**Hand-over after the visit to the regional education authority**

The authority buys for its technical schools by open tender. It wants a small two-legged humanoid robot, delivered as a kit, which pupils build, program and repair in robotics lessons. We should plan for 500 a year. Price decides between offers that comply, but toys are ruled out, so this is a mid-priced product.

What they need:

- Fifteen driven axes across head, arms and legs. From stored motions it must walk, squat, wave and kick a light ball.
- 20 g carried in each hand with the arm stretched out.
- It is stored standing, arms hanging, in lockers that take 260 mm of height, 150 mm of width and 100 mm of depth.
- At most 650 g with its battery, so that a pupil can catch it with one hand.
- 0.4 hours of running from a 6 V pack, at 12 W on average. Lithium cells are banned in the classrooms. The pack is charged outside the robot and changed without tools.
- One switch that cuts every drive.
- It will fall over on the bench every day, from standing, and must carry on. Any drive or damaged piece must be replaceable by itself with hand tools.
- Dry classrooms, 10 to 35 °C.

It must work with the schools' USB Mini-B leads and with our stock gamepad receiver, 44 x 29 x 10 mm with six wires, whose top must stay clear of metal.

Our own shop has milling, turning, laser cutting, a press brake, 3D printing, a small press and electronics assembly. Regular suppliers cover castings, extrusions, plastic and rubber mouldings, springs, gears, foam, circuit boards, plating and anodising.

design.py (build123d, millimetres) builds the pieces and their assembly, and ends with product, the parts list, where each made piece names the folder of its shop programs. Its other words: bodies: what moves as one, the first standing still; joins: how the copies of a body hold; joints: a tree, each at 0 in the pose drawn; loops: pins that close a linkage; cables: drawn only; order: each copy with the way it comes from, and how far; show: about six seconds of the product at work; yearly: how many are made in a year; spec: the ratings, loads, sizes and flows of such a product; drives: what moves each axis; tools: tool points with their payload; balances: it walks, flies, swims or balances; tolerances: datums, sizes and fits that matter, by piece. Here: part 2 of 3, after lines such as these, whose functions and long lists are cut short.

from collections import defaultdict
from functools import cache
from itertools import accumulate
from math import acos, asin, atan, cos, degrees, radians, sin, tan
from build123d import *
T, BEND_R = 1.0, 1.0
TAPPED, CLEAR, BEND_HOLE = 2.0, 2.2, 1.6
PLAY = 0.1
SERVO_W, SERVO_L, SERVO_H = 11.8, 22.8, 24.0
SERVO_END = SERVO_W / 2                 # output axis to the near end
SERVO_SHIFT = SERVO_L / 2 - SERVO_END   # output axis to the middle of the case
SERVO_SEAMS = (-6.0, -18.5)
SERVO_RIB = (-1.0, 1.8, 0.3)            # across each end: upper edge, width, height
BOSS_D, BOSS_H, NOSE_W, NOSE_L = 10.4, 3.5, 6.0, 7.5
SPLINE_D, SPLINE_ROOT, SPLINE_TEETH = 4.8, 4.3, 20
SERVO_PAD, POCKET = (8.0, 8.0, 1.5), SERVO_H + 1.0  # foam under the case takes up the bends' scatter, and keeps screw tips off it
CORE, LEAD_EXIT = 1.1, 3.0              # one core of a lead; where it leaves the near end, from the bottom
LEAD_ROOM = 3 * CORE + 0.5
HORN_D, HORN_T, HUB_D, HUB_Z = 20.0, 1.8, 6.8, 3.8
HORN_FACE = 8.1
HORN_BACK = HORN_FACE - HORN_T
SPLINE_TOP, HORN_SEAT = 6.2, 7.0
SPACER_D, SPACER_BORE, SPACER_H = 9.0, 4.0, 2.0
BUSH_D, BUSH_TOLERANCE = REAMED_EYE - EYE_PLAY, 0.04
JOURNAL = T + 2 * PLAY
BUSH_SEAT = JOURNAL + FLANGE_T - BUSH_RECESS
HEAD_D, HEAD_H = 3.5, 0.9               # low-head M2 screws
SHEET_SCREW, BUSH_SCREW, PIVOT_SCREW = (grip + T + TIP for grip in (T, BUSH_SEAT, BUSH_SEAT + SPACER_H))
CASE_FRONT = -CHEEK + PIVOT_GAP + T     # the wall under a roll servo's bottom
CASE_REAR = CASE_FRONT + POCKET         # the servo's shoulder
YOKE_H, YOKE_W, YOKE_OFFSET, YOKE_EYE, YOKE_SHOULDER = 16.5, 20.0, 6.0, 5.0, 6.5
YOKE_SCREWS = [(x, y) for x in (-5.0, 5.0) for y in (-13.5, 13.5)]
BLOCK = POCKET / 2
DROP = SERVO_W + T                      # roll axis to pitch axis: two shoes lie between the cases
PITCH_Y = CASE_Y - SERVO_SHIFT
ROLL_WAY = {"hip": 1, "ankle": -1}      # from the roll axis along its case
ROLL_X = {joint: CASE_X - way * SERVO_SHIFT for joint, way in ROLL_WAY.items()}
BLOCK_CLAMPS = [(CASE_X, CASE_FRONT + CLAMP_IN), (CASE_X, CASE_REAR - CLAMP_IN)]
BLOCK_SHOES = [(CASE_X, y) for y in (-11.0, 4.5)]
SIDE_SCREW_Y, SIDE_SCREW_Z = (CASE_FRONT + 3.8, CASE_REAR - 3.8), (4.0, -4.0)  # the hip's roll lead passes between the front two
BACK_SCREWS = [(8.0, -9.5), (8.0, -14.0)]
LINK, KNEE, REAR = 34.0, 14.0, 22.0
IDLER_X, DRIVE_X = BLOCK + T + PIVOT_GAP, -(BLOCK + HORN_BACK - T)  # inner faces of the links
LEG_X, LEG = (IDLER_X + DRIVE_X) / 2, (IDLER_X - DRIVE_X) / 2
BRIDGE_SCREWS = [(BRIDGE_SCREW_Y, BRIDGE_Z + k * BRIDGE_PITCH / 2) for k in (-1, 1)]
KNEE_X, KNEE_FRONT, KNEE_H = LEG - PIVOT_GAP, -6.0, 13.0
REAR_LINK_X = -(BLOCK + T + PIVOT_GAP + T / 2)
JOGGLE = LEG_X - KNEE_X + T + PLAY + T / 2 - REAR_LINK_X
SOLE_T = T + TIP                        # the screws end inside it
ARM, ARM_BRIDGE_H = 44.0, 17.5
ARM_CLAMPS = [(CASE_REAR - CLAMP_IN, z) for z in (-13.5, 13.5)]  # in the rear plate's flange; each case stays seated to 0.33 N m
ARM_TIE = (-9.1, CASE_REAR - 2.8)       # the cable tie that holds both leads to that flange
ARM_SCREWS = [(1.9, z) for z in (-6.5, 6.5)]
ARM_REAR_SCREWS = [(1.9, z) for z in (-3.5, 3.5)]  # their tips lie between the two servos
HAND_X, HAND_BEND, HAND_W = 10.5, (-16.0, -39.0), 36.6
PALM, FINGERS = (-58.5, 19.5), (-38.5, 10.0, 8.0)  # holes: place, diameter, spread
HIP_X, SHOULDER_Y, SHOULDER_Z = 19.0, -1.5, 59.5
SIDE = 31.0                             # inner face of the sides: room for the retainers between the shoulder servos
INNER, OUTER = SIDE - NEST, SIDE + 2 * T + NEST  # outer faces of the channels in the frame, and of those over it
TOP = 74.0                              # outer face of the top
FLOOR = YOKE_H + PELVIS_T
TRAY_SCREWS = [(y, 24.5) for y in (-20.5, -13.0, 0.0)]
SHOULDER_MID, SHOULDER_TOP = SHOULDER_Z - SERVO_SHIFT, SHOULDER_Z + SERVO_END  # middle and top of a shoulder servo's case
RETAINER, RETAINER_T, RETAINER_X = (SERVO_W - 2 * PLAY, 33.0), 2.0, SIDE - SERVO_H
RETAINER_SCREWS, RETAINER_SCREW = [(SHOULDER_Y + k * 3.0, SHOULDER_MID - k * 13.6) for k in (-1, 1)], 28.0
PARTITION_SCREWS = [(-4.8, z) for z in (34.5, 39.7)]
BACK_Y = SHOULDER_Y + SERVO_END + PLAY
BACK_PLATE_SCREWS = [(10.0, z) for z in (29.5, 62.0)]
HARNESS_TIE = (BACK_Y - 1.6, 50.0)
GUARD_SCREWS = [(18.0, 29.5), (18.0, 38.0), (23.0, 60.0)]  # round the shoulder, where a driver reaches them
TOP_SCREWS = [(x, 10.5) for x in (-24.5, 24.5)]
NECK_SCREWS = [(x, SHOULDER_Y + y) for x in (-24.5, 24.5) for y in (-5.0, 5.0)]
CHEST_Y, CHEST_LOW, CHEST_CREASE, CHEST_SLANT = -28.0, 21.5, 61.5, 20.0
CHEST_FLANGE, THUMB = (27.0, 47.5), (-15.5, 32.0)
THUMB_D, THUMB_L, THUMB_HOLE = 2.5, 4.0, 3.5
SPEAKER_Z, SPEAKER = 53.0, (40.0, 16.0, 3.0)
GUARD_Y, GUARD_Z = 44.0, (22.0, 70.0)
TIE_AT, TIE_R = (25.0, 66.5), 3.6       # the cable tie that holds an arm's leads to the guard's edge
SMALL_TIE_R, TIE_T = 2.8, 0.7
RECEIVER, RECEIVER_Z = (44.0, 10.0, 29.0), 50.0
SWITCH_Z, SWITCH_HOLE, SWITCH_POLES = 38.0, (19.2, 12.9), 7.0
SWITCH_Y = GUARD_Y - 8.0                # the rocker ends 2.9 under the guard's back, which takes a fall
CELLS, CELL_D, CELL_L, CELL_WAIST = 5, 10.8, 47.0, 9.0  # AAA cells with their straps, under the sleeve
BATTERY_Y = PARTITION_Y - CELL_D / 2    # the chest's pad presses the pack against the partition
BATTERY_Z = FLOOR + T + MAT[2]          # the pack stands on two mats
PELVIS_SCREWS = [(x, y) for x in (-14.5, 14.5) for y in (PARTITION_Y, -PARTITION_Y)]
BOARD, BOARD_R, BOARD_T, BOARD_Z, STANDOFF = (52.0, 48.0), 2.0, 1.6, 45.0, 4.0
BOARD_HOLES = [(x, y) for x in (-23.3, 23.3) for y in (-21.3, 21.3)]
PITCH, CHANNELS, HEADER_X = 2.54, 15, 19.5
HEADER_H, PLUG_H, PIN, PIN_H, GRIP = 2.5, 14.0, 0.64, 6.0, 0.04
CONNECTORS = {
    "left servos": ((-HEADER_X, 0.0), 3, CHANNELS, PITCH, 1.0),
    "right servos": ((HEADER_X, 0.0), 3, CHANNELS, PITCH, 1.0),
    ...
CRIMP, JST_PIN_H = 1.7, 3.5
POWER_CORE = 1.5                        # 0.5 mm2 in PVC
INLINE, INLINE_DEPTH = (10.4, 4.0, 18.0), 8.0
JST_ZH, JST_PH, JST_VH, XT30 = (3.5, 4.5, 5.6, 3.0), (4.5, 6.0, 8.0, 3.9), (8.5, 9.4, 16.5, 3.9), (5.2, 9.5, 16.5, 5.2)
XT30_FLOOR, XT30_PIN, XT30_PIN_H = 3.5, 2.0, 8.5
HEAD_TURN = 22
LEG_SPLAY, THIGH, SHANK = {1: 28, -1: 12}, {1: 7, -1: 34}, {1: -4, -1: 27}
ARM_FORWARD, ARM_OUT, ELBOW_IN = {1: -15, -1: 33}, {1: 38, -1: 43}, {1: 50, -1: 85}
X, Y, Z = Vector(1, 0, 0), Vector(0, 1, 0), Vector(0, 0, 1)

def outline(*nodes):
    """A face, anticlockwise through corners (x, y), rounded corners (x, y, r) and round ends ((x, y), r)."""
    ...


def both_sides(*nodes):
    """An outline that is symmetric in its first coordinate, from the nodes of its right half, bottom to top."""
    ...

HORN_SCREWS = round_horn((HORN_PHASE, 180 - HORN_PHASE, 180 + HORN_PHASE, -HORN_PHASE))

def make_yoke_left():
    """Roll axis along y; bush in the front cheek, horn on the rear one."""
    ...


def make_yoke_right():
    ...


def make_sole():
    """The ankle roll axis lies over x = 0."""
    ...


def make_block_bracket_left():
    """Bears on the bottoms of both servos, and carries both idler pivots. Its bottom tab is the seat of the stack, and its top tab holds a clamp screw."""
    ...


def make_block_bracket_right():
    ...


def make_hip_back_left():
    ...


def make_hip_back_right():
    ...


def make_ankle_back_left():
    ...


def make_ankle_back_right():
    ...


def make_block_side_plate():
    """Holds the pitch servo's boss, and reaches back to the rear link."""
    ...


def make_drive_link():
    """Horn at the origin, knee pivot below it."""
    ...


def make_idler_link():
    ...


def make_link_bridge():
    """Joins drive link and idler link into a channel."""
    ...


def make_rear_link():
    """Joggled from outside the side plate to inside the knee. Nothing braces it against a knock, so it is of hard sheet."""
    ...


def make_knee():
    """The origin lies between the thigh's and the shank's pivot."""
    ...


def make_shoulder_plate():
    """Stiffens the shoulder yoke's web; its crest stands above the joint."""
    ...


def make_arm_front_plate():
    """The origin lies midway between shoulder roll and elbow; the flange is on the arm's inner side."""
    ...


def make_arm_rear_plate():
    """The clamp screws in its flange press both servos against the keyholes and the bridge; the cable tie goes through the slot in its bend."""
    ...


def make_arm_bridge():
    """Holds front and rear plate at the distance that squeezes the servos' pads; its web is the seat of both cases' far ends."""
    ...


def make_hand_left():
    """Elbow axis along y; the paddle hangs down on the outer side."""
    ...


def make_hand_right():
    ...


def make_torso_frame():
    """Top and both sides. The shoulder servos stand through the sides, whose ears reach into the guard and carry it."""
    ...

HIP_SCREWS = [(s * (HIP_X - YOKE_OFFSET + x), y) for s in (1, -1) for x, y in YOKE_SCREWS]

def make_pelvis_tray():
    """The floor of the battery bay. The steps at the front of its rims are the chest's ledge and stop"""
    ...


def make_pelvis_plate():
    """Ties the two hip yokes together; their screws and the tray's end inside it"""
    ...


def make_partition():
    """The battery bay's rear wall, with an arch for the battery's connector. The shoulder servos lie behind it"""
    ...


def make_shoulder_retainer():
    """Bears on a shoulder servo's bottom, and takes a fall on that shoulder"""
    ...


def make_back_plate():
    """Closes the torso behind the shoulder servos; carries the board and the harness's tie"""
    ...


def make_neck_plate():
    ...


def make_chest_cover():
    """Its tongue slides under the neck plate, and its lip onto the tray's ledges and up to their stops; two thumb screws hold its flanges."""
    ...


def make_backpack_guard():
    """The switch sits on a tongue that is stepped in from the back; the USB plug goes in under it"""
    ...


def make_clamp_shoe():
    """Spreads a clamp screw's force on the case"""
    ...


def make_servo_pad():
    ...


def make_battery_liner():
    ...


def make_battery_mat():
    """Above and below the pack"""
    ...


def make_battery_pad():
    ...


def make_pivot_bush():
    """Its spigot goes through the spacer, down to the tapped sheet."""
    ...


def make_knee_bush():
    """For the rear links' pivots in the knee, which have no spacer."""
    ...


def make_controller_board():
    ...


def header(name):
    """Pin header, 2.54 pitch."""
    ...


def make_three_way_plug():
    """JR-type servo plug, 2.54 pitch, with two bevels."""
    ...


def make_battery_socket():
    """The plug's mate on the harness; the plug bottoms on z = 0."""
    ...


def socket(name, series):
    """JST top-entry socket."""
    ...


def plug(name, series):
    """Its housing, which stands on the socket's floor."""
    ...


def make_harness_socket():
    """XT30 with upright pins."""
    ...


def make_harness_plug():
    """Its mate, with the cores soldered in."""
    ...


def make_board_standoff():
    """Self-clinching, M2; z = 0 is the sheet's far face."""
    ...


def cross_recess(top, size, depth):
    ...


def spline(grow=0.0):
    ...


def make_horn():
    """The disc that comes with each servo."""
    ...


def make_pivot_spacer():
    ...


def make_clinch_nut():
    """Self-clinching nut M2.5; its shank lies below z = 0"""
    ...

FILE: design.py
def make_servo_case():
    with BuildPart() as part:
        with BuildSketch():
            with Locations((0, SERVO_SHIFT)):
                RectangleRounded(SERVO_W, SERVO_L, 1.0)
        extrude(amount=-SERVO_H)
        chamfer(part.edges().group_by(Axis.Z)[0] + part.edges().group_by(Axis.Z)[-1], 0.6)
        with BuildSketch(*[Plane.XY.offset(z) for z in SERVO_SEAMS]):
            with Locations((0, SERVO_SHIFT)):
                Rectangle(SERVO_W + 1, SERVO_L + 1)
                RectangleRounded(SERVO_W - 0.3, SERVO_L - 0.3, 0.85, mode=Mode.SUBTRACT)
        extrude(amount=0.25, mode=Mode.SUBTRACT)
        with BuildSketch():
            Circle(BOSS_D / 2)
            with Locations((0, NOSE_L / 2)):
                SlotCenterToCenter(NOSE_L, NOSE_W, rotation=90)
        extrude(amount=BOSS_H)
        chamfer(part.edges().group_by(Axis.Z)[-1], 0.4)
        with Locations((0, 0, BOSS_H)):
            Hole(SPLINE_D / 2 + 0.05, BOSS_H)
        with BuildSketch(Plane.XY.offset(-SERVO_H)):  # the heads of the four case screws, in notches at the corners
            with Locations(*[(x * SERVO_END, SERVO_SHIFT + y * SERVO_L / 2) for x in (-1, 1) for y in (-1, 1)]):
                RectangleRounded(5.6, 5.6, 1.3)
            with Locations((0, SERVO_SHIFT)), GridLocations(SERVO_W - 3.2, SERVO_L - 3.2, 2, 2):
                Circle(0.9, mode=Mode.SUBTRACT)
                Rectangle(1.2, 0.3)
                Rectangle(0.3, 1.2)
        extrude(amount=0.8, mode=Mode.SUBTRACT)
        with BuildSketch(Plane.XY.offset(SERVO_RIB[0])):
            with Locations((0, SERVO_SHIFT)):
                RectangleRounded(SERVO_W - 2, SERVO_L + 2 * SERVO_RIB[2], SERVO_RIB[2] - PLAY)
        extrude(amount=-SERVO_RIB[1])
        with Locations((0, -SERVO_END, LEAD_EXIT - SERVO_H)):  # the lead's exit
            Box(LEAD_ROOM, 2 * CORE, CORE + 0.5, mode=Mode.SUBTRACT)
    return part.part


def make_servo_output():
    with BuildPart() as part:
        Cylinder(SPLINE_D / 2, HUB_Z - 0.2, align=(Align.CENTER, Align.CENTER, Align.MIN))
        with BuildSketch(Plane.XY.offset(HUB_Z - 0.2)):
            add(spline())
        extrude(amount=SPLINE_TOP - HUB_Z + 0.2)
        with Locations((0, 0, SPLINE_TOP)):
            Hole(TAPPED / 2, 4.5)
    return part.part


def screw(length):
    """Low pan head M2, JCIS 10-70 number 0, type 3."""
    with BuildPart() as part:
        with BuildSketch(Plane.XZ):
            add(outline((0, -length), (0.8, -length), (1, 0.2 - length), (1, 0), (HEAD_D / 2, 0), (HEAD_D / 2, HEAD_H, 0.5), (0, HEAD_H)))
        revolve(axis=Axis.Z)
        cross_recess(HEAD_H, 2.0, 0.6)
    return part.part


def make_retainer_screw():
    """ISO 7045 M2"""
    with BuildPart() as part:
        with BuildSketch(Plane.XZ):
            add(outline((0, -RETAINER_SCREW), (0.75, -RETAINER_SCREW), (1, 0.25 - RETAINER_SCREW), (1, 0), (2, 0), (2, 1.6, 0.9), (0, 1.6)))
        revolve(axis=Axis.Z)
        cross_recess(1.6, 2.0, 1.0)
    return part.part


def make_horn_screw():
    """Tapping screw 1.7 x 3.5."""
    with BuildPart() as part:
        with BuildSketch(Plane.XZ):
            add(outline((0, -3.5), (0.45, -3.5), (0.85, -2.8), (0.85, 0), (1.6, 0), (1.6, 1.4, 0.6), (0, 1.4)))
        revolve(axis=Axis.Z)
        cross_recess(1.4, 1.8, 0.8)
    return part.part


def make_thumb_screw():
    r, knob, height = THUMB_D / 2, 5.0, 6.0
    with BuildPart() as part:
        with BuildSketch(Plane.XZ):
            add(outline((0, -THUMB_L), (r - 0.25, -THUMB_L), (r, 0.25 - THUMB_L), (r, 0), (4.2, 0), (knob, 1), (knob, height, 0.4),
                        (4.3, height), (3.3, height - 1.5), (0, height - 1.5)))
        revolve(axis=Axis.Z)
        with BuildSketch():  # straight knurl
            with PolarLocations(knob + 0.15, 30):
                Rectangle(0.6, 0.6, rotation=45)
        extrude(amount=height, mode=Mode.SUBTRACT)
    return part.part


def cable_tie(r):
    """Closed, round the y axis."""
    with BuildPart() as part:
        with BuildSketch(Plane.XZ):
            Circle(r + TIE_T)
            with Locations((0, r + 1.1)):
                RectangleRounded(3.0, 2.2, 0.4)
            Circle(r, mode=Mode.SUBTRACT)
        extrude(amount=1.0, both=True)
    return part.part


def make_battery():
    """Five AAA cells side by side in a shrink sleeve."""
    with BuildPart() as part:
        with BuildSketch():
            with GridLocations(CELL_D, 0, CELLS, 1):
                Circle(CELL_D / 2)
            Rectangle((CELLS - 1) * CELL_D, CELL_WAIST)
        extrude(amount=CELL_L)
        chamfer(part.edges().group_by(Axis.Z)[0] + part.edges().group_by(Axis.Z)[-1], 0.8)
    return part.part


def make_speaker():
    """Its rim lies on z = 0, and it sounds toward -z."""
    with BuildPart() as part:
        with BuildSketch():
            RectangleRounded(*SPEAKER[:2], 2)
        extrude(amount=SPEAKER[2])
        with BuildSketch():
            SlotOverall(SPEAKER[0] - 7, SPEAKER[1] - 3)
            Circle(3.5, mode=Mode.SUBTRACT)
        extrude(amount=1.0, mode=Mode.SUBTRACT)
    return part.part


def make_receiver():
    """Its back lies on y = 0."""
    width, depth, height = RECEIVER
    with BuildPart() as part:
        section = both_sides((width / 2, 0, 1), (width / 2, height - 5, 4), (width / 2 - 3, height, 3))
        with BuildSketch(Plane.XZ):
            add(section)
        extrude(amount=depth)
        chamfer(part.faces().sort_by(Axis.Y)[0].edges(), 0.8)
        with BuildSketch(Plane.XZ.offset(1.8)):  # seam between shell and lid
            Rectangle(2 * width, 3 * height)
            offset(section, -0.25, mode=Mode.SUBTRACT)
        extrude(amount=0.3, mode=Mode.SUBTRACT)
        with BuildSketch(Plane.XY.offset(height)):  # windows of the two lamps
            with Locations((-15.0, -depth / 2), (15.0, -depth / 2)):
                RectangleRounded(4, 5, 1)
        extrude(amount=-0.5, mode=Mode.SUBTRACT)
    return part.part


def make_main_switch():
    """Snap-in rocker switch; the panel's face lies on z = 0"""
    with BuildPart() as part:
        Box(21, 15, 2, align=(Align.CENTER, Align.CENTER, Align.MIN))
        Box(19, 12.7, 11, align=(Align.CENTER, Align.CENTER, Align.MAX))
        with BuildSketch(Plane.XZ):
            add(outline((-8.3, 2), (8.3, 2), (8.3, 5.1), (0, 3.1), (-8.3, 3.1)))
        extrude(amount=5, both=True)
        with Locations((-SWITCH_POLES / 2, 0, -11), (SWITCH_POLES / 2, 0, -11)):
            Box(0.8, 4.8, 6.1, align=(Align.CENTER, Align.CENTER, Align.MAX))
    return part.part


# ---------------------------------------------------------------- where each copy goes, and in which order

PLACES, BODIES = defaultdict(list), defaultdict(list)
JOINS, JOINTS, LOOPS, DRIVES, TOOLS = [], [], [], [], []
HAND_NAME = {1: "left", -1: "right"}
STALL, SPEED = 0.22, 500                # N m, degrees a second


class Link:
    """A body's frame. Sizes are given for the left side; hand = -1 mirrors them."""

    def __init__(self, body, frame, hand=1):
        self.body, self.frame, self.hand = body, frame, hand

    def flip(self, v):
        x, y, z = v
        return Vector(self.hand * x, y, z)

    def point(self, p=(0, 0, 0)):
        return (self.frame * Pos(self.flip(p))).position

    def way(self, v):
        return self.point(v) - self.point()

    def next(self, body, at, axis=Z, angle=0):
        """The frame at that point, turned about one of its axes."""
        return Link(body, self.frame * Pos(self.flip(at)) * Rot(*(self.flip(axis) * (self.hand * angle))), self.hand)

    def put(self, piece, at=(0, 0, 0), z=Z, y=None):
        """Places a copy, with its own z and y along those directions, and gives its name."""
        z, y = self.flip(z), self.flip(y if y is not None else Z if abs(z.Y) > 0.5 else Y)
        PLACES[piece].append(self.frame * Plane(self.flip(at), x_dir=y.cross(z), z_dir=z).location)
        BODIES[self.body].append(name := f"{piece}-{len(PLACES[piece])}")
        return name

    def handed(self, piece, hand=1):
        return f"{piece} {HAND_NAME[self.hand * hand]}"

    def step(self, copies, *moves):
        """One step of the order; the moves lead from the place outward."""
        copies = [copies] if isinstance(copies, str) else copies
        if len(moves) > 1:
            return {"put": copies, "path": [self.way(m) for m in moves]}
        return {"put": copies, "from": self.way(moves[0].normalized()), "travel": moves[0].length} if moves else {"put": copies}

    def group(self, name, steps, *moves):
        return [{"group": name, "steps": steps}, self.step("@" + name, *moves)]

    def screws(self, out, points, length=SHEET_SCREW):
        return self.step([self.put(f"Screw M2x{length:g}", p, out) for p in points], out * (length + 2))

    def pivot(self, face, out):
        """Spacer, bush and screw on a tapped face. Gives the steps that press bush and spacer together through the loose sheet's eye,
        and the later one of the screw."""
        top = Vector(face) + out * SPACER_H
        sleeve, spacer = self.put("Pivot bush", top, out), self.put("Pivot spacer", face, out)
        JOINS.append([sleeve, spacer, "press"])
        return [self.step(sleeve, out * 5), self.step(spacer, -out * 4)], self.screws(out, [top + out * BUSH_SEAT], PIVOT_SCREW)

    def shoes(self, case, out, across, points):
        """Stuck on a servo's case, at those points of its face."""
        names = [self.put("Clamp shoe", p, out, across) for p in points]
        JOINS.extend([name, case, "glue"] for name in names)  # transfer tape
        return self.step(names, out * 3)

    def clamp_screws(self, out, points):
        """Their tips bear on the shoes at those points; their heads stay clear of the tab."""
        return self.step([self.put("Clamp screw", Vector(p) + out * (T + SHEET_SCREW), out) for p in points], out * (SHEET_SCREW + 2))


class Servo:
    """A servo with its horn: shoulder point, output direction and long side in the case's link, and the same point and a direction across the horn in the driven one."""

    def __init__(self, link, at, out, along, driven, driven_at, across):
        self.link, self.at, self.out, self.along = link, Vector(at), out, along
        self.driven, self.origin, self.across = driven, Vector(driven_at), across
        self.parts = [link.put("Servo case", at, out, along), driven.put("Servo output", driven_at, out, out.cross(across))]
        self.horn = driven.put("Horn", driven_at, out, out.cross(across))

    def pad(self, plate):
        """Stuck to the plate on which the case's bottom bears."""
        name = self.link.put("Servo pad", self.at - self.out * POCKET + self.along * SERVO_SHIFT, self.out, self.along)
        JOINS.append([name, plate, "glue"])  # self-adhesive
        return self.link.step(name, self.out * 4)

    def horn_screws(self, side):
        """Through the sheet on the horn's face (side 1) or on its back (side -1)."""
        seat = self.origin + self.out * (HORN_FACE + T if side > 0 else HORN_BACK - T)
        names = [self.driven.put("Horn screw", seat + self.across * u + self.out.cross(self.across) * v, self.out * side) for u, v in HORN_SCREWS]
        return self.driven.step(names, self.out * (5 * side))

    def centre_screw(self):
        return self.driven.step(self.driven.put("Centre screw", self.origin + self.out * HORN_SEAT, self.out), self.out * 6)

    def with_horn(self):
        return [self.driven.step(self.horn, self.out * 5), self.centre_screw()]


def hinge(name, on, moves, link, at, axis, travel=None, pose=0, servo=None):
    JOINTS.append({"name": name, "type": "hinge", "on": on.body, "moves": moves.body, "at": link.point(at), "axis": link.way(axis) * link.hand})
    if travel:
        JOINTS[-1]["range"] = [end - pose for end in travel]
    if servo:
        DRIVES.append({"joint": name, "by": servo.parts, "rated": STALL / 2, "peak": STALL, "speed": SPEED, "brake": False})


def leg_drop(s):
    """How far the ankle lies below the hip."""
    length = 2 * DROP + KNEE + LINK * (cos(radians(THIGH[s])) + cos(radians(SHANK[s])))
    inward = ROLL_X["ankle"] + ROLL_X["hip"] - 2 * LEG_X
    return length * cos(radians(LEG_SPLAY[s])) + inward * sin(radians(LEG_SPLAY[s]))


LEAN = degrees(asin((leg_drop(-1) - leg_drop(1)) / (2 * HIP_X)))  # both soles lie on the floor
TORSO = {s: Link("torso", Pos(0, 0, SOLE_T + YOKE_H + (leg_drop(1) + leg_drop(-1)) / 2) * Rot(0, LEAN, 0), s) for s in (1, -1)}
LINKS, SERVOS = {}, {}
SWING = (-45, 85)                       # from a thigh swung back, or a shank swung forward, to a full squat


def half_leg(joint, block, link, rear, knee, outer):
    """A block with its parallelogram, in the hip's attitude; outer: the link on the roll horn."""
    side, x = HAND_NAME[block.hand], ROLL_X[joint]
    roll = Servo(block, (x, CASE_REAR, 0), Y, X * ROLL_WAY[joint], outer, (0, CASE_REAR, 0), X)
    pitch = Servo(block, (-BLOCK, PITCH_Y, -DROP), -X, Y, link, (-BLOCK, 0, 0), Y)
    rear_eye, rear_screw = block.pivot((-BLOCK - T, PITCH_Y + REAR, -DROP - KNEE / 2), -X)
    idler_eye, idler_screw = block.pivot((BLOCK + T, PITCH_Y, -DROP), X)
    knee_eyes, knee_screws = zip(*[knee.pivot((s * KNEE_X, 0, KNEE / 2), X * s) for s in (1, -1)])
    clamps = [(x, y, SERVO_END) for x, y in BLOCK_CLAMPS]
    rear_link = [rear.step(rear.put("Rear link", (REAR_LINK_X, 0, 0), Z, Y * rear.hand)), *rear_eye]
    drive_link = [link.step(link.put("Drive link", (DRIVE_X - T / 2, 0, 0))), *knee_eyes[1], link.step(pitch.horn, -X * 5), pitch.horn_screws(-1)]
    idler_link = [link.step(link.put("Idler link", (IDLER_X + T / 2, 0, 0))), *knee_eyes[0], *idler_eye]
    steps = [
        block.step(bracket := block.put(block.handed("Block bracket"))),
        roll.pad(bracket),
        pitch.pad(bracket),
        block.step(pitch.parts, -X * 30),
        block.shoes(pitch.parts[0], Z, Y, [(x, y, SERVO_END - DROP) for x, y in BLOCK_SHOES]),
        *block.group(f"{side} {joint} roll servo", [block.step(roll.parts), block.shoes(roll.parts[0], Z, Y, clamps)], Y * 30),
        block.step(block.put(block.handed(f"{joint.capitalize()} back")), Y * 16),
        block.screws(Y, [(x, CASE_REAR + T, z) for x, z in BACK_SCREWS]),
        block.step(block.put("Block side plate", (-BLOCK - T / 2, 0, 0)), -X * 10),
        block.screws(-X, [(-BLOCK - T, y, z) for y in SIDE_SCREW_Y for z in SIDE_SCREW_Z]),
        block.clamp_screws(Z, clamps),
        *roll.with_horn(),
        *rear.group(rear.body, rear_link, -X * 10),
        rear_screw,
        *link.group(f"{link.body} drive link", drive_link, -X * 8),
        pitch.centre_screw(),
        link.step(link.put("Link bridge", (LEG_X, 0, 0)), -Y * 12),
        link.screws(-X, [(DRIVE_X - T, y, z) for y, z in BRIDGE_SCREWS]),
        *link.group(f"{link.body} idler link", idler_link, X * 10),
        link.screws(X, [(IDLER_X + T, y, z) for y, z in BRIDGE_SCREWS]),
        idler_screw,
    ]
    face = Vector(REAR_LINK_X + JOGGLE - T / 2, 0, -LINK)
    return [*link.group(f"{side} {joint}", steps, Z * 25), *knee_screws,
            rear.step(rear.put("Knee bush", face, -X), -X * 4), rear.screws(-X, [face - X * BUSH_SEAT], BUSH_SCREW)], roll, pitch


def leg(s):
    """Places a leg. Gives the steps that fit its yoke to the pelvis plate, and those that build it and hang it there."""
    side, torso, splay = HAND_NAME[s], TORSO[s], LEG_SPLAY[s] + s * LEAN
    hip_axis, tail = torso.next("torso", (HIP_X, 0, 0)), (0, PITCH_Y + REAR, -DROP - KNEE / 2)
    hip = hip_axis.next(f"{side} hip", (0, 0, 0), -Y, splay).next(f"{side} hip", (-ROLL_X["hip"], 0, 0))
    thigh = hip.next(f"{side} thigh", (0, PITCH_Y, -DROP), -X, THIGH[s])
    knee = thigh.next(f"{side} knee", (LEG_X, 0, -LINK), X, THIGH[s]).next(f"{side} knee", (0, 0, -KNEE / 2))
    under = knee.next(knee.body, (0, 0, 0), Y, 180)
    shank = under.next(f"{side} shank", (0, 0, KNEE / 2), -X, SHANK[s]).next(f"{side} shank", (-LEG_X, 0, LINK))
    ankle = shank.next(f"{side} ankle", (0, 0, 0), X, SHANK[s]).next(f"{side} ankle", (0, -PITCH_Y, DROP))
    foot = ankle.next(f"{side} foot", (ROLL_X["ankle"], 0, 0), Y, 180 + LEG_SPLAY[s])
    thigh_rear, shank_rear = hip.next(f"{side} thigh rear link", tail, -X, THIGH[s]), ankle.next(f"{side} shank rear link", tail, -X, SHANK[s])

    upper, hip_roll, thigh_swing = half_leg("hip", hip, thigh, thigh_rear, knee, hip_axis)
    lower, ankle_roll, shank_swing = half_leg("ankle", ankle, shank, shank_rear, under, foot)
    hip_eye, hip_screw = hip.pivot((ROLL_X["hip"], CASE_FRONT - T, 0), -Y)
    ankle_eye, ankle_screw = ankle.pivot((ROLL_X["ankle"], CASE_FRONT - T, 0), -Y)
    yoke = torso.group(f"{side} hip yoke", [torso.step(torso.put(torso.handed("Yoke"), (HIP_X, 0, 0), -Z)), *hip_eye], -Z * 6)
    sole = [foot.step(foot.put(foot.handed("Yoke"))), *ankle_eye, foot.step(foot.put("Sole", (0, 0, -YOKE_H - SOLE_T / 2), Z * s), -Z * 5),
            foot.screws(Z, [(YOKE_OFFSET + x, y, T - YOKE_H) for x, y in YOKE_SCREWS])]
    steps = [knee.step(knee.put("Knee")), *upper, *lower, *foot.group(f"{side} foot", sole, -Z * 30), ankle_roll.horn_screws(1), ankle_screw]

    hinge(f"{side} hip roll", torso, hip, hip_axis, (0, 0, 0), -Y, (-10, 60), round(splay, 1), hip_roll)
    hinge(f"{side} thigh", hip, thigh, thigh, (LEG_X, 0, 0), -X, SWING, THIGH[s], thigh_swing)
    hinge(f"{side} upper knee", thigh, knee, knee, (0, 0, KNEE / 2), X, SWING, THIGH[s])
    hinge(f"{side} thigh rear link", hip, thigh_rear, thigh_rear, (REAR_LINK_X, 0, 0), -X, SWING, THIGH[s])
    hinge(f"{side} lower knee", knee, shank, under, (0, 0, KNEE / 2), -X, SWING, SHANK[s])
    hinge(f"{side} shank", shank, ankle, shank, (LEG_X, 0, 0), X, SWING, SHANK[s], shank_swing)
    hinge(f"{side} shank rear link", knee, shank_rear, under, (T / 2 - KNEE_X, REAR, 0), -X, SWING, SHANK[s])
    hinge(f"{side} ankle roll", ankle, foot, foot, (0, 0, 0), Y, (-30, 45), LEG_SPLAY[s], ankle_roll)
    LOOPS.append({"between": [thigh_rear.body, knee.body], "at": knee.point((T / 2 - KNEE_X, REAR, 0)), "axis": knee.way(X)})
    LOOPS.append({"between": [shank_rear.body, ankle.body], "at": shank_rear.point((REAR_LINK_X, 0, 0)), "axis": knee.way(X)})
    LINKS[s].update({"hip": hip, "thigh": thigh, "knee": knee, "ankle": ankle, hip.body: hip, ankle.body: ankle})
    SERVOS[s].update(hip=hip_roll, thigh=thigh_swing, shank=shank_swing, ankle=ankle_roll)
    return yoke, [*torso.group(f"{side} leg", steps, -Z * 35), hip_roll.horn_screws(1), hip_screw]

def arm(s):
    """Places an arm with its shoulder servo, and gives the steps that build it."""
    side, torso, web = HAND_NAME[s], TORSO[s], HORN_BACK - T
    shoulder = torso.next(f"{side} shoulder", (SIDE, SHOULDER_Y, SHOULDER_Z), -X, ARM_FORWARD[s])
    roll_at = (web + YOKE_H, 0, -YOKE_OFFSET)
    upper = shoulder.next(f"{side} upper arm", roll_at, -Y, ARM_OUT[s])
    hand = upper.next(f"{side} hand", (0, 0, -ARM), Y, ELBOW_IN[s])
    pitch = Servo(torso, (SIDE, SHOULDER_Y, SHOULDER_Z), X, -Z, shoulder, (0, 0, 0), Y)
    roll = Servo(upper, (0, CASE_REAR, 0), Y, -Z, shoulder, Vector(roll_at) + Y * CASE_REAR, Z)
    elbow = Servo(upper, (0, CASE_REAR, -ARM), Y, Z, hand, (0, CASE_REAR, 0), Z)

    (roll_eye, roll_screw), (elbow_eye, elbow_screw) = (upper.pivot((0, CASE_FRONT - T, z), -Y) for z in (0, -ARM))
    yoke = [shoulder.step(shoulder.put(shoulder.handed("Yoke", -1), roll_at, X)), *roll_eye, shoulder.step(pitch.horn, X * 5, Z * 25), pitch.horn_screws(-1),
            shoulder.step(shoulder.put("Shoulder plate", (web - T / 2, 0, 0)), -X * 6), shoulder.screws(X, [(web + T, y, z) for z, y in YOKE_SCREWS])]
    middle, clamps = (0, 0, -ARM / 2), [(-SERVO_END, y, z - ARM / 2) for y, z in ARM_CLAMPS]
    plate, rear_plate = upper.put("Arm front plate", middle, Z * s), upper.put("Arm rear plate", middle, Z * s)
    paddle, tie = hand.put(hand.handed("Hand")), upper.put("Small cable tie", (*ARM_TIE, -ARM / 2), -Y)
    JOINS.append([tie, rear_plate, "tie"])
    steps = [
        upper.step(plate),
        roll.pad(plate),
        elbow.pad(plate),
        upper.step(roll.parts, Y * 30),
        upper.step(elbow.parts, Y * 30),
        *[upper.shoes(servo.parts[0], -X, Y, [at]) for servo, at in zip((elbow, roll), clamps)],
        upper.step(rear_plate, Y * 14),
        upper.step(upper.put("Arm bridge", middle, Z * s), X * 12),
        upper.screws(-Y, [(x, CASE_FRONT - 2 * T, z - ARM / 2) for x, z in ARM_SCREWS]),
        upper.screws(Y, [(x, CASE_REAR + 2 * T, z - ARM / 2) for x, z in ARM_REAR_SCREWS]),
        upper.clamp_screws(-X, clamps),
        *roll.with_horn(),
        *elbow.with_horn(),
        *hand.group(hand.body, [hand.step(paddle), *elbow_eye], -Z * 25),
        elbow.horn_screws(1),
        elbow_screw,
        {"put": [tie], "in_place": "tied"},
    ]
    hinge(f"{side} shoulder pitch", torso, shoulder, shoulder, (HORN_BACK, 0, 0), -X, (-90, 90), ARM_FORWARD[s], pitch)
    hinge(f"{side} shoulder roll", shoulder, upper, upper, (0, 0, 0), -Y, (-10, 150), ARM_OUT[s], roll)
    hinge(f"{side} elbow", upper, hand, hand, (0, 0, 0), Y, (-80, 100), ELBOW_IN[s], elbow)
    TOOLS.append({"on": paddle, "at": hand.point((HAND_X - T, 0, PALM[0] - HAND_W / 2 + 4)), "payload_kg": 0.02})
    LINKS[s].update({"upper": upper, shoulder.body: shoulder})
    SERVOS[s].update(pitch=pitch, roll=roll, elbow=elbow)
    return [*shoulder.group(f"{side} shoulder", yoke, X * 12), pitch.centre_screw(), *shoulder.group(f"{side} arm", steps, X * 30),
            roll.horn_screws(1), roll_screw]


def side_screws(x, points):
    return [TORSO[s].screws(X, [(x, y, z) for y, z in points]) for s in (1, -1)]


torso = TORSO[1]
frame = torso.put("Torso frame")
for s in (1, -1):
    LINKS[s], SERVOS[s] = {"torso": TORSO[s]}, {}
arms = arm(1) + arm(-1)
hip_yokes, legs = (left + right for left, right in zip(leg(1), leg(-1)))

# The head is a servo that stands on its horn: the output stays with the torso, and the case turns.
head = torso.next("head", (0, SHOULDER_Y, TOP + T + HORN_FACE), Z, HEAD_TURN)
LINKS[1]["head"] = head
neck = Servo(head, (0, 0, 0), -Z, -Y, torso, (0, SHOULDER_Y, TOP + T + HORN_FACE), X)
hinge("head", torso, head, head, (0, 0, 0), Z, (-80, 80), HEAD_TURN, neck)

# Board and plugs. Channels count from the top of each header.
board = Link("torso", torso.frame * Plane((0, BACK_Y + STANDOFF + BOARD_T, BOARD_Z), x_dir=-X, z_dir=Y).location)
CHANNEL = {"pitch": 1, "roll": 6, "elbow": 7, "ankle": 11, "shank": 12, "thigh": 13, "hip": 14}
HEAD_CHANNEL = 0


def channel_at(s, row):
    return Vector(-s * HEADER_X, ((CHANNELS - 1) / 2 - row) * PITCH, HEADER_H)


pcb = board.put("Controller board", (0, 0, -BOARD_T))
sockets = {name: board.put(piece, (*CONNECTORS[name][0], 0)) for name, piece in (
    ("left servos", "Servo header"), ("right servos", "Servo header"), ("harness", "Harness socket"),
    ("speaker", "Speaker socket"), ("receiver", "Receiver socket"), ("switch", "Switch socket"))}
plugs = [(board.put("Servo plug", channel_at(s, row)), sockets[f"{HAND_NAME[s]} servos"]) for s in (1, -1) for row in CHANNEL.values()]
plugs += [(board.put("Servo plug", channel_at(-1, HEAD_CHANNEL)), sockets["right servos"])]
plugs += [(board.put(f"{name.capitalize()} plug", (*CONNECTORS[name][0], 0)), sockets[name]) for name in ("harness", "speaker", "receiver", "switch")]
JOINS += [[name, pcb, "solder"] for name in sockets.values()]
JOINS += [[a, b, "press"] for a, b in plugs]  # pushed on by hand, and held by their contact springs

guard, cover, partition, back_plate, tray = (torso.put(piece) for piece in ("Backpack guard", "Chest cover", "Partition", "Back plate", "Pelvis tray"))
receiver, switch = torso.put("Receiver", (0, GUARD_Y - T, RECEIVER_Z)), torso.put("Main switch", (0, SWITCH_Y, SWITCH_Z), Y)
speaker, chest_pad = torso.put("Speaker", (0, CHEST_Y + T, SPEAKER_Z), Y), torso.put("Battery pad", (0, CHEST_Y + T, 34.0), Y)
liners = [TORSO[s].put("Battery liner", (SIDE, BATTERY_Y, 52.5), -X, Z) for s in (1, -1)]
JOINS += [[switch, guard, "snap"]]  # by its two spring ears
JOINS += [[receiver, guard, "glue"], [speaker, cover, "glue"]]  # double-sided tape
JOINS += [[chest_pad, cover, "glue"], *[[name, frame, "glue"] for name in liners]]  # self-adhesive
battery = torso.put("Battery", (0, BATTERY_Y, BATTERY_Z))
mats = {way: [TORSO[s].put("Battery mat", (1.5 * CELL_D, BATTERY_Y, z)) for s in (1, -1)] for way, z in ((-1, FLOOR + T), (1, BATTERY_Z + CELL_L))}
JOINS += [[name, battery, "glue"] for name in mats[-1] + mats[1]]  # self-adhesive
inline = Link("torso", torso.frame * Plane((-INLINE_DEPTH, SHOULDER_Y + 0.5, FLOOR + T + INLINE[1] / 2), x_dir=Y, z_dir=X).location)
inline_socket, inline_plug = inline.put("Battery socket"), inline.put("Battery plug")
JOINS += [[inline_socket, tray, "rests"], [inline_plug, inline_socket, "press"]]  # it lies loose on its leads, and its contacts are springs
nuts = {s: TORSO[s].put("Clinch nut", (SIDE, *THUMB), -X) for s in (1, -1)}
standoffs = [board.put("Board standoff", (x, y, -BOARD_T - STANDOFF)) for x, y in BOARD_HOLES]
JOINS += [[name, frame, "press"] for name in nuts.values()] + [[name, back_plate, "press"] for name in standoffs]
ties = [TORSO[s].put("Cable tie", (OUTER - T / 2, TIE_AT[0], TIE_AT[1] + 1.1 + TIE_R)) for s in (1, -1)]
harness_tie = torso.put("Small cable tie", (0, *HARNESS_TIE), -Y)
JOINS += [[name, guard, "tie"] for name in ties] + [[harness_tie, back_plate, "tie"]]

ORDER = [
    torso.step(frame),
    *[TORSO[s].step(name, -X * 4) for s, name in nuts.items()],
    *[TORSO[s].step(SERVOS[s]["pitch"].parts, -X * 7, -Y * 35) for s in (1, -1)],
    *[TORSO[s].step(TORSO[s].put("Shoulder retainer", (RETAINER_X - RETAINER_T / 2, SHOULDER_Y, SHOULDER_MID)), -Y * 35) for s in (1, -1)],
    *[TORSO[s].step([TORSO[s].put("Retainer screw", (SIDE + T, y, z), X) for y, z in RETAINER_SCREWS], X * (RETAINER_SCREW + 2)) for s in (1, -1)],
    torso.step(partition, -Z * 55),
    *side_screws(SIDE + T, PARTITION_SCREWS),
    *torso.group("back plate", [torso.step(back_plate), torso.step(standoffs, -Y * 6), {"put": [harness_tie], "in_place": "tied"}], Y * 30),
    torso.screws(Z, [(x, y, TOP) for x, y in TOP_SCREWS]),
    *side_screws(SIDE + T, BACK_PLATE_SCREWS),
    *torso.group("pelvis", [torso.step(torso.put("Pelvis plate")), *hip_yokes, torso.screws(-Z, [(x, y, YOKE_H - T) for x, y in HIP_SCREWS]),
                            torso.step(tray, Z * 6), torso.screws(Z, [(x, y, FLOOR + T) for x, y in PELVIS_SCREWS])], -Z * 12),
    *side_screws(SIDE + T, TRAY_SCREWS),
    *torso.group("head", [torso.step(torso.put("Neck plate")), torso.step(neck.horn, Z * 5), neck.horn_screws(1), torso.step(neck.parts, Z * 6), neck.centre_screw()], Z * 8),
    torso.screws(Z, [(x, y, TOP + T) for x, y in NECK_SCREWS]),
    *board.group("controller", [board.step(pcb), board.step(list(sockets.values()), Z * 5)], Z * 22),
    board.screws(Z, [(x, y, 0) for x, y in BOARD_HOLES], BUSH_SCREW),
    *legs,
    *arms,
    # The backpack is built first, with the switch's lead through its hole, and lies behind the robot while all is plugged in
    {"group": "backpack", "steps": [torso.step(guard), torso.step(switch, Y * 20), torso.step(receiver, -Y * 6)]},
    *[board.step(name, Z * 10) for name, _ in plugs],
    torso.step("@backpack", Y * 40),
    *side_screws(OUTER, GUARD_SCREWS),
    {"put": ties, "in_place": "tied"},
    *[TORSO[s].step(name, -X * 5, -Y * 20) for s, name in zip((1, -1), liners)],
    *torso.group("connector", [inline.step(inline_socket), inline.step(inline_plug, Z * 10)], Z * 2, -Y * 30),
    *torso.group("battery", [torso.step(battery), *[torso.step(names, Z * (3 * way)) for way, names in mats.items()]], -Y * 25),
    *torso.group("chest", [torso.step(cover), torso.step([speaker, chest_pad], Y * 20)], -Y * 3.2, Z * 1.5, -Y * 25),
    *[TORSO[s].step(TORSO[s].put("Thumb screw", (OUTER, *THUMB), X), X * 5) for s in (1, -1)],
]


# ---------------------------------------------------------------- cables

# Where the leads run, link by link; a point on a left or a right link is that side's alone. Each joint has a slack loop: an arm's leads
# have 115 between their ties, of which the arm takes 90 when it points forward; an ankle's has 240, of which the leg takes 210.
ROUTES = {
    "hip": [("hip", -17, -7, 0), ("hip", -19, 8, -0.5), ("hip", -16.5, 20, 0), ("torso", 17, 27.5, 9), ("torso", 20, 32.5, 22.5)],
    "thigh": [("hip", 8.5, -19.5, -17), ("hip", 7, -17, -25), ("hip", 4, -5, -26.5), ("hip", -0.5, 12, -22.5), ("hip", -2, 23, -12), ("torso", 23, 29, 4),
              ("torso", 20, 34.5, 23)],
    "shank": [("ankle", 8, -19.5, -17), ("ankle", 6.5, -17, -24.5), ("ankle", 5, -4.5, -25), ("left ankle", 6, 18.5, -22), ("left ankle", 6.5, 23, -33),
              ("right ankle", 1.5, 14, -22.5), ("right ankle", 1, 18, -32), ("knee", -3, 9, -7), ("knee", -5, -1.5, 4), ("thigh", -5, -5, -20), ("hip", 1, 0, -31),
              ("hip", 3.5, 15, -23.5), ("hip", 3.5, 24, -11), ("torso", 30, 28, 7), ("torso", 21, 35.5, 24)],
    "ankle": [("ankle", 17.5, -7.5, -1), ("ankle", 17, 9, -9), ("left ankle", 20.5, 23.5, -19), ("left ankle", 16.5, 19.5, -37.5), ("right ankle", 14, 16, -21),
              ("right ankle", 10, 11, -35), ("knee", -7, 6, -9), ("knee", -9, -1.5, 4), ("thigh", -9.5, -5, -20), ("hip", -3, 2, -32), ("left hip", -8, 18.5, -27),
              ("left hip", -6, 34, -13), ("right hip", 0, 18, -26), ("right hip", 2, 28, -11), ("torso", 26, 33, 6), ("torso", 20, 37.5, 26)],
    "pitch": [("torso", 11, 3, 70.5), ("torso", 13.5, 13, 70.5), ("torso", 19, 20.5, 72), ("torso", 25, 26.5, 70.5), ("torso", 24.5, 31.5, 66), ("torso", 20.5, 30, 61)],
    "roll": [("upper", -3.5, -7, 11), ("upper", -9.5, -3, 8), ("upper", -11.5, 3, -8), ("upper", -9.5, 6.5, -21.5), ("upper", -11, 9.5, -33),
             ("left shoulder", 29, 13.5, -57), ("left shoulder", 26, 24.5, -48.5), ("left shoulder", 26.5, 29.5, -31.5), ("left shoulder", 25, 29.5, -13.5),
             ("right shoulder", 30, 21, -41), ("right shoulder", 27, 31.5, -37), ("right shoulder", 23.5, 38, -18), ("right shoulder", 16.5, 33.5, 5.5),
             ("torso", 40.5, 32, 61), ("torso", 34, 26.5, 71), ("torso", 25, 17, 73.5), ("torso", 16, 22.5, 78), ("torso", 12.5, 27, 69), ("torso", 18.5, 31, 58.5),
             ("torso", 19.5, 29.5, 48.5)],
    "elbow": [("upper", 0.5, -10.5, -52.5), ("upper", -3.5, 6.5, -58), ("upper", -16.5, 7, -45.5), ("upper", -10.5, 8, -21), ("upper", -11, 11, -15),
              ("upper", -16.5, 20, -17), ("left shoulder", 25, 19, -41), ("left shoulder", 23, 29, -47.5), ("left shoulder", 25.5, 33.5, -32.5),
              ("left shoulder", 25.5, 31.5, -13.5), ("right shoulder", 22, 26, -34.5), ("right shoulder", 23.5, 35, -35.5), ("right shoulder", 25, 40, -22),
              ("right shoulder", 17.5, 36.5, 4), ("torso", 41.5, 33.5, 61.5), ("torso", 34.5, 29, 71), ("torso", 28.5, 14.5, 78), ("torso", 17.5, 26, 80),
              ("torso", 14.5, 30.5, 69), ("torso", 17, 32, 54), ("torso", 18.5, 31.5, 48.5)],
    "head": [("head", 0.5, 11.5, 17.5), ("head", 0, 10.5, 4.5), ("torso", -1, 16, 78.5), ("torso", -6, 25, 80), ("torso", -16.5, 25, 78.5), ("torso", -19.5, 30, 73),
             ("torso", -19.5, 32, 67.5), ("torso", -19.5, 29.5, 63.5)],
    "battery": [("torso", 15, -4.5, 27), ("torso", 14.5, -2, 29), ("torso", 17, 1.5, 35.5), ("torso", 23, 2, 37.5), ("torso", 29, 0.5, 32), ("torso", 25.5, 0, 24),
                ("torso", 18, 0, 21)],
    "harness": [("torso", -25.2, -2.2, 30.4), ("torso", -19.8, -5.8, 36.6), ("torso", -6.4, -3.2, 35), ("torso", 0.6, 2, 40.2), ("torso", 0, 3, 50),
                ("torso", -2, 2, 61.8), ("torso", 1.2, 4, 67.8), ("torso", 4.2, 12.2, 71), ("torso", 4.4, 18.8, 74.4), ("torso", 5, 25.2, 77), ("torso", 5, 30.2, 75.2),
                ("torso", 5, 32, 71.8), ("torso", 5, 30.4, 67)],
    "speaker": [("torso", -24.5, -24.5, 47.5), ("torso", -20.5, -23, 43.5), ("torso", -6, -23, 44), ("torso", 0.5, -22, 50.5), ("torso", 0.5, -23, 62.5),
                ("torso", 0, -20.5, 70), ("torso", 0, -17, 71.5), ("torso", 2, -7.5, 71.5), ("torso", 8, 1, 71.5), ("torso", 7, 9.5, 70.5), ("torso", 8, 20.5, 74),
                ("torso", 13, 22, 69.5)],
    "switch": [("torso", 9.5, 19.5, 38), ("torso", 14.5, 17.5, 31), ("torso", 13.5, 22.5, 23.5), ("torso", 14, 31, 21.5), ("torso", 15, 39.5, 25.5),
               ("torso", 16.5, 42, 35), ("torso", 17, 37, 43.5), ("torso", 10.5, 31, 45), ("torso", 4, 32, 48), ("torso", 2.5, 32, 50.5), ("torso", 2, 30.5, 54)],
    "receiver": [("torso", -8, 27.5, 53.5), ("torso", -7, 22, 43), ("torso", -9.5, 24, 33), ("torso", -9.5, 17.5, 26.5), ("torso", -9.5, 13, 34),
                 ("torso", -9.5, 15, 45.5), ("torso", -9.5, 21.5, 53), ("torso", -9, 27, 62.5)],
}
LEAD_COLOURS = ("#5a2a20 plastic", "#c4161c plastic", "#e8501e plastic")  # ground, supply, signal
BLACK, RED = "black plastic", LEAD_COLOURS[1]
CABLES = []


def ribbon(route, s, colours, d, start, end, depth, pitch):
    """Cores side by side along a route. An end is a link, a point, the heading there, and the step from core to core.
    At the end they enter a plug, and meet its pins at that depth and pitch."""
    stations = [start[:2], *[(LINKS[s][name], point) for name, *point in ROUTES[route] if name in LINKS[s]], end[:2]]
    points = [link.point(point) for link, point in stations]
    chords = [b - a for a, b in zip(points, points[1:])]
    ways = [start[0].way(start[2]), *[(a / a.dot(a) + b / b.dot(b)).normalized() for a, b in zip(chords, chords[1:])], end[0].way(end[2])]
    flats = [start[0].way(start[3]).normalized()]
    for a, b in zip(ways, ways[1:]):
        flats.append(flats[-1] - (a + b) * (flats[-1].dot(b) / (1 + a.dot(b))))
    sign = 1 if flats[-1].dot(last := end[0].way(end[3])) > 0 else -1
    twist = degrees(atan(flats[-1].cross(last).dot(ways[-1]) / flats[-1].dot(last)))
    runs = list(accumulate((chord.length for chord in chords), initial=0))
    spacings = [max(d, start[3].length - run / 5, last.length - (runs[-1] - run) / 5) for run in runs]  # the cores fan out at the ends
    steps = [flat.rotate(Axis((0, 0, 0), way), twist * run / runs[-1]) * (sign * spacing) for flat, way, run, spacing in zip(flats, ways, runs, spacings)]
    for k, colour in enumerate(colours):
        across = k - (len(colours) - 1) / 2
        through = [[link.body, point + step * across, way] for (link, _), point, step, way in zip(stations, points, steps, ways)]
        pin = points[-1] + ways[-1] * depth + last.normalized() * (pitch * across)
        CABLES.append({"d": d, "finish": colour, "through": [*through, [end[0].body, pin, ways[-1]]]})


def servo_lead(route, s, servo, header_side, row):
    root = servo.at + servo.out * (LEAD_EXIT - SERVO_H) - servo.along * (SERVO_END - CORE)
    ribbon(route, s, LEAD_COLOURS, CORE, (servo.link, root, -servo.along, servo.out.cross(servo.along) * CORE),
           (board, channel_at(header_side, row) + Z * PLUG_H, -Z, X * (header_side * CORE)), PLUG_H - PIN_H, PITCH)


def plug_end(name, height, pin=JST_PIN_H, aside=0):
    (x, y), _, _, pitch, _ = CONNECTORS[name]
    return (board, (x + aside * pitch, y, height), -Z, X * pitch), height - pin, pitch


for s in (1, -1):
    for route, row in CHANNEL.items():
        servo_lead(route, s, SERVOS[s][route], s, row)
servo_lead("head", 1, neck, -1, HEAD_CHANNEL)
ribbon("battery", 1, (BLACK, RED), POWER_CORE, (torso, (1.5 * CELL_D, BATTERY_Y + CELL_WAIST / 2, BATTERY_Z + 3), Y, X * 1.5),
       (inline, (-PITCH / 2, 0, PLUG_H), -Z, X * PITCH), PLUG_H - PIN_H, PITCH)
ribbon("harness", 1, (BLACK, RED), POWER_CORE, (inline, (-PITCH / 2, 0, INLINE_DEPTH - INLINE[2]), -Z, X * PITCH), *plug_end("harness", XT30[2], XT30_PIN_H))
for s in (1, -1):
    ribbon("switch", s, (RED,), POWER_CORE, (TORSO[s], (SWITCH_POLES / 2, SWITCH_Y - 15.5, SWITCH_Z), X, Z), *plug_end("switch", JST_VH[2], aside=-s / 2))
ribbon("speaker", 1, (BLACK, RED), 0.8, (torso, (-SPEAKER[0] / 2, CHEST_Y + SPEAKER[2], SPEAKER_Z), -X, Z * 0.8), *plug_end("speaker", JST_ZH[2]))
ribbon("receiver", 1, (BLACK, *["grey plastic"] * 4, RED), 0.9, (torso, (-8, GUARD_Y - T - RECEIVER[1], RECEIVER_Z + 8), -Y, X * 0.9), *plug_end("receiver", JST_PH[2]))

if __name__ == "__main__":
    def copies(piece, shape):
        return [place * shape for place in PLACES[piece]]

    assembly = Compound(children=[
        *copies("Torso frame", make_torso_frame()),  # Torso frame
        *copies("Pelvis tray", make_pelvis_tray()),  # Pelvis tray
        *copies("Pelvis plate", make_pelvis_plate()),  # Pelvis plate
        *copies("Partition", make_partition()),  # Partition
        *copies("Shoulder retainer", make_shoulder_retainer()),  # Shoulder retainer
        *copies("Back plate", make_back_plate()),  # Back plate
        *copies("Neck plate", make_neck_plate()),  # Neck plate
        *copies("Chest cover", make_chest_cover()),  # Chest cover
        *copies("Backpack guard", make_backpack_guard()),  # Backpack guard
        *copies("Yoke left", make_yoke_left()),  # Yoke left
        *copies("Yoke right", make_yoke_right()),  # Yoke right
        *copies("Shoulder plate", make_shoulder_plate()),  # Shoulder plate
        *copies("Arm front plate", make_arm_front_plate()),  # Arm front plate
        *copies("Arm rear plate", make_arm_rear_plate()),  # Arm rear plate
        *copies("Arm bridge", make_arm_bridge()),  # Arm bridge
        *copies("Hand left", make_hand_left()),  # Hand left
        *copies("Hand right", make_hand_right()),  # Hand right
        *copies("Block bracket left", make_block_bracket_left()),  # Block bracket left
        *copies("Block bracket right", make_block_bracket_right()),  # Block bracket right
        *copies("Hip back left", make_hip_back_left()),  # Hip back left
        *copies("Hip back right", make_hip_back_right()),  # Hip back right
        *copies("Ankle back left", make_ankle_back_left()),  # Ankle back left
        *copies("Ankle back right", make_ankle_back_right()),  # Ankle back right
        *copies("Block side plate", make_block_side_plate()),  # Block side plate
        *copies("Drive link", make_drive_link()),  # Drive link
        *copies("Idler link", make_idler_link()),  # Idler link
        *copies("Link bridge", make_link_bridge()),  # Link bridge
        *copies("Rear link", make_rear_link()),  # Rear link
        *copies("Knee", make_knee()),  # Knee
        *copies("Sole", make_sole()),  # Sole
        *copies("Pivot bush", make_pivot_bush()),  # Pivot bush
        *copies("Knee bush", make_knee_bush()),  # Knee bush
        *copies("Clamp shoe", make_clamp_shoe()),  # Clamp shoe
        *copies("Servo pad", make_servo_pad()),  # Servo pad
        *copies("Battery liner", make_battery_liner()),  # Battery liner
        *copies("Battery pad", make_battery_pad()),  # Battery pad
        *copies("Battery mat", make_battery_mat()),  # Battery mat
        *copies("Controller board", make_controller_board()),  # Controller board
        *copies("Servo case", make_servo_case()),  # Servo case
        *copies("Servo output", make_servo_output()),  # Servo output
        *copies("Horn", make_horn()),  # Horn
        *copies("Battery", make_battery()),  # Battery
        *copies("Receiver", make_receiver()),  # Receiver
        *copies("Speaker", make_speaker()),  # Speaker
        *copies("Main switch", make_main_switch()),  # Main switch
        *copies("Servo header", header("left servos")),  # Servo header
        *copies("Harness socket", make_harness_socket()),  # Harness socket
        *copies("Speaker socket", socket("speaker", JST_ZH)),  # Speaker socket
        *copies("Receiver socket", socket("receiver", JST_PH)),  # Receiver socket
        *copies("Switch socket", socket("switch", JST_VH)),  # Switch socket
        *copies("Servo plug", make_three_way_plug()),  # Servo plug
        *copies("Battery plug", make_three_way_plug()),  # Battery plug
        *copies("Battery socket", make_battery_socket()),  # Battery socket
        *copies("Harness plug", make_harness_plug()),  # Harness plug
        *copies("Speaker plug", plug("speaker", JST_ZH)),  # Speaker plug
        *copies("Receiver plug", plug("receiver", JST_PH)),  # Receiver plug
        *copies("Switch plug", plug("switch", JST_VH)),  # Switch plug
        *copies("Pivot spacer", make_pivot_spacer()),  # Pivot spacer
        *copies("Board standoff", make_board_standoff()),  # Board standoff
        *copies("Clinch nut", make_clinch_nut()),  # Clinch nut
        *copies("Cable tie", cable_tie(TIE_R)),  # Cable tie
        *copies("Small cable tie", cable_tie(SMALL_TIE_R)),  # Small cable tie
        *copies("Screw M2x2.5", screw(SHEET_SCREW)),  # Screw M2x2.5
        *copies("Screw M2x3.5", screw(BUSH_SCREW)),  # Screw M2x3.5
        *copies("Screw M2x5.5", screw(PIVOT_SCREW)),  # Screw M2x5.5
        *copies("Clamp screw", screw(SHEET_SCREW)),  # Clamp screw
        *copies("Retainer screw", make_retainer_screw()),  # Retainer screw
        *copies("Centre screw", screw(4)),  # Centre screw
        *copies("Horn screw", make_horn_screw()),  # Horn screw
        *copies("Thumb screw", make_thumb_screw()),  # Thumb screw
    ])


def made(name, material, finish):
    return {name: {"folder": name.lower().replace(" ", "_"), "material": material, "finish": finish}}


def bought(name, finish, material, grams, **more):
    return {"bought": name, "finish": finish, "material": material, "grams": grams, **more}


def m2(length):
    return [{"male": True, "d": 2, "pitch": 0.4, "from": [0, 0, 0], "to": [0, 0, -length]}]


SHEET_PIECES = [
    "Torso frame", "Pelvis tray", "Pelvis plate", "Partition", "Back plate", "Neck plate", "Chest cover", "Backpack guard", "Yoke left", "Yoke right",
    "Shoulder plate", "Arm front plate", "Arm rear plate", "Arm bridge", "Hand left", "Hand right", "Block bracket left", "Block bracket right",
    "Hip back left", "Hip back right", "Ankle back left", "Ankle back right", "Block side plate", "Drive link", "Idler link", "Link bridge", "Knee", "Sole",
    "Shoulder retainer"]
SERVO_NAME = "VS-S020A micro servo for four or five NiMH cells, 0.22 N m at 4.8 V, with gearbox and potentiometer"
STANCE = [(LEG_SPLAY[s], THIGH[s], SHANK[s]) for s in (1, -1)]


def pose(legs, arms, turn, lean=0):
    """Joint values from angles about upright. For each side, legs: splay, thigh, shank; arms: forward, out, elbow. The torso leans to its left."""
    move = {"head": turn - HEAD_TURN}
    for s, (splay, thigh, shank), (forward, out, elbow) in zip((1, -1), legs, arms):
        values = {"hip roll": splay - LEG_SPLAY[s] + s * lean, "thigh": thigh - THIGH[s], "shank": shank - SHANK[s], "ankle roll": splay - LEG_SPLAY[s],
                  "shoulder pitch": forward - ARM_FORWARD[s], "shoulder roll": out - ARM_OUT[s], "elbow": elbow - ELBOW_IN[s]}
        move.update({f"{HAND_NAME[s]} {joint}": value for joint, value in values.items()})
    return move


product = {
    "name": "Biped humanoid robot",
    "yearly": 500,
    "pieces": {
        **{k: v for name in SHEET_PIECES for k, v in made(name, "aluminium 5052-H32", "anodised aluminium").items()},
        **made("Rear link", "aluminium 6061-T6", "anodised aluminium"),
        **made("Pivot bush", "acetal (POM)", "black plastic"),
        **made("Knee bush", "acetal (POM)", "black plastic"),
        **made("Clamp shoe", "aluminium 5052-H32", "aluminium"),
        **made("Servo pad", "foam", "black foam"),
        **made("Battery liner", "foam", "black foam"),
        **made("Battery pad", "foam", "black foam"),
        **made("Battery mat", "foam", "black foam"),
        **made("Controller board", "FR4", "green"),
        "Servo case": bought(SERVO_NAME, "black plastic", "ABS", 12.3),
        "Servo output": bought(SERVO_NAME, "brass", "brass", 0.7, threads=[{"male": False, "d": 2, "pitch": 0.4, "from": [0, 0, SPLINE_TOP], "to": [0, 0, SPLINE_TOP - 4.5]}]),
        "Horn": bought("disc horn 20 mm for a 20-tooth spline, supplied with the servo", "white plastic", "acetal (POM)", 0.85),
        "Battery": bought("NiMH battery pack 5 x AAA 6 V 1 Ah, high-rate cells, with a resettable 3.5 A PTC fuse between them", "#129a6e plastic", "PVC", 70),
        "Receiver": bought("VS-C3 gamepad receiver 2.4 GHz 3.3 V", "black plastic", "ABS", 14),
        "Speaker": bought("speaker 40 x 16, 8 ohm 0.5 W", "black plastic", "ABS", 3),
        "Main switch": bought("SWITCH rocker", "black plastic", "PA6", 4),
        "Servo header": bought("pin header 3 x 15, 2.54 pitch, 3 A a pin", "black plastic", "PBT-GF30", 3),
        "Harness socket": bought("Amass XT30UPB-M socket 15 A, 30 A peak", "yellow plastic", "PA6", 0.8),
        "Speaker socket": bought("JST B2B-ZR socket", "white plastic", "PA6", 0.1),
        "Receiver socket": bought("JST B6B-PH-K socket", "white plastic", "PA6", 0.3),
        "Switch socket": bought("JST B2P-VH socket 10 A", "white plastic", "PA6", 0.6),
        "Servo plug": bought("JR servo plug, 3 ways, 2.54 pitch", "black plastic", "PA6", 0.5),
        "Battery plug": bought("JR battery plug, 3 ways, 2.54 pitch", "black plastic", "PA6", 0.5),
        "Battery socket": bought("JR in-line socket, 3 ways, 2.54 pitch", "black plastic", "PA6", 0.7),
        "Harness plug": bought("Amass XT30U-F plug 15 A, 30 A peak", "yellow plastic", "PA6", 0.9),
        "Speaker plug": bought("JST ZHR-2 plug", "white plastic", "PA6", 0.1),
        "Receiver plug": bought("JST PHR-6 plug", "white plastic", "PA6", 0.3),
        "Switch plug": bought("JST VHR-2N plug 10 A", "white plastic", "PA6", 0.7),
        "Pivot spacer": bought("acetal spacer 9 x 4 x 2", "white plastic", "acetal (POM)", 0.14),
        "Board standoff": bought("self-clinching standoff M2 x 4 for a 3.2 hole", "stainless steel", "stainless steel", 0.15,
                                 threads=[{"male": False, "d": 2, "pitch": 0.4, "from": [0, 0, STANDOFF], "to": [0, 0, 0]}]),
        "Clinch nut": {"bought": "CLINCH M2.5", "finish": "zinc steel"},
        **{name: bought("nylon cable tie 2 x 70", "white plastic", "PA6", 0.1) for name in ("Cable tie", "Small cable tie")},
        # Tightened to 0.04 N m, about 100 N. A screw that is 0.3 short still has its point beyond the sheet, so that all 2.5 turns bear:
        # they strip at 165 N, and no load pulls a screw with more than 30 N.
        **{f"Screw M2x{n:g}": bought(f"low pan head screw M2x{n:g}, JCIS 10-70, with plastic-safe thread lock", "blackened steel", "steel", round(0.06 + 0.02 * n, 2), threads=m2(n))
           for n in (SHEET_SCREW, BUSH_SCREW, PIVOT_SCREW)},
        # These two lie at the servos' cases, and are set again when a servo is changed
        "Clamp screw": bought(f"low pan head screw M2x{SHEET_SCREW:g}, JCIS 10-70, with a nylon patch", "blackened steel", "steel", 0.11, threads=m2(SHEET_SCREW)),
        "Retainer screw": bought(f"pan head screw M2x{RETAINER_SCREW:g}, ISO 7045, with a nylon patch", "blackened steel", "steel", 0.65, threads=m2(RETAINER_SCREW)),
        "Centre screw": bought("low pan head screw M2x4, JCIS 10-70, nickel plated", "nickel", "steel", 0.14, threads=m2(4)),
        "Horn screw": {"bought": "TAPPING 1.7x3.5", "finish": "nickel"},
        "Thumb screw": bought("thumb screw M2.5x4 with knurled plastic knob", "black plastic", "steel", 0.9,
                              threads=[{"male": True, "d": THUMB_D, "pitch": 0.45, "from": [0, 0, 0], "to": [0, 0, -THUMB_L]}]),
    },
    "tolerances": {name: {"features": [{"at": [BUSH_D / 2, 0, JOURNAL / 2], "size": [-BUSH_TOLERANCE, BUSH_TOLERANCE]}]} for name in ("Pivot bush", "Knee bush")},
    "bodies": dict(BODIES),
    "joins": JOINS,
    "joints": JOINTS,  # each range is the joint's own: a hand can reach a leg, and the stored motions keep them apart
    "loops": LOOPS,
    "drives": DRIVES,
    "tools": TOOLS,
    "balances": True,  # it walks by stored motions, and has no gyro
    # Supply: five NiMH cells, 6 V 1 Ah, 7 V when full. A PTC inside the pack (holds 3.5 A, trips from 6.3 A within a minute, resets itself) guards all
    # that follows: the pack's own JR plug and its socket behind the battery bay, and the harness, which is tied to the back plate and ends in
    # a keyed XT30 that fits no servo channel. On the board: a resettable 5 A fuse, the main switch and a MOSFET against reversal.
    # The pack is charged outside the robot. The switch is the only stop: it cuts every drive.
    # Servo rail: a plane of the board, to the middle pin of each channel. Behind the supply's 0.3 ohm it has 5.4 to 5.1 V at the 2 to 3 A of
    # walking, the drives' rated 4.8 V at 4 A, and 4.2 V at 6 A for moments.
    # Logic rail, 3.3 V 0.15 A, and 0.25 A more for the speaker's amplifier: a regulator for 16 V behind a step-up converter, which holds 4 V
    # while the servo rail is over 2 V; fifteen servos starting at once leave 3.1 V there.
    # Each servo has its own bridge and potentiometer, and its own three-core lead (1 A at stall) to a channel; a processor pin gives its pulse.
    # The speaker hangs on the board's amplifier by two cores, the receiver on the processor's SPI port by six; its data line has a pull-up.
    "cables": CABLES,
    "order": ORDER,
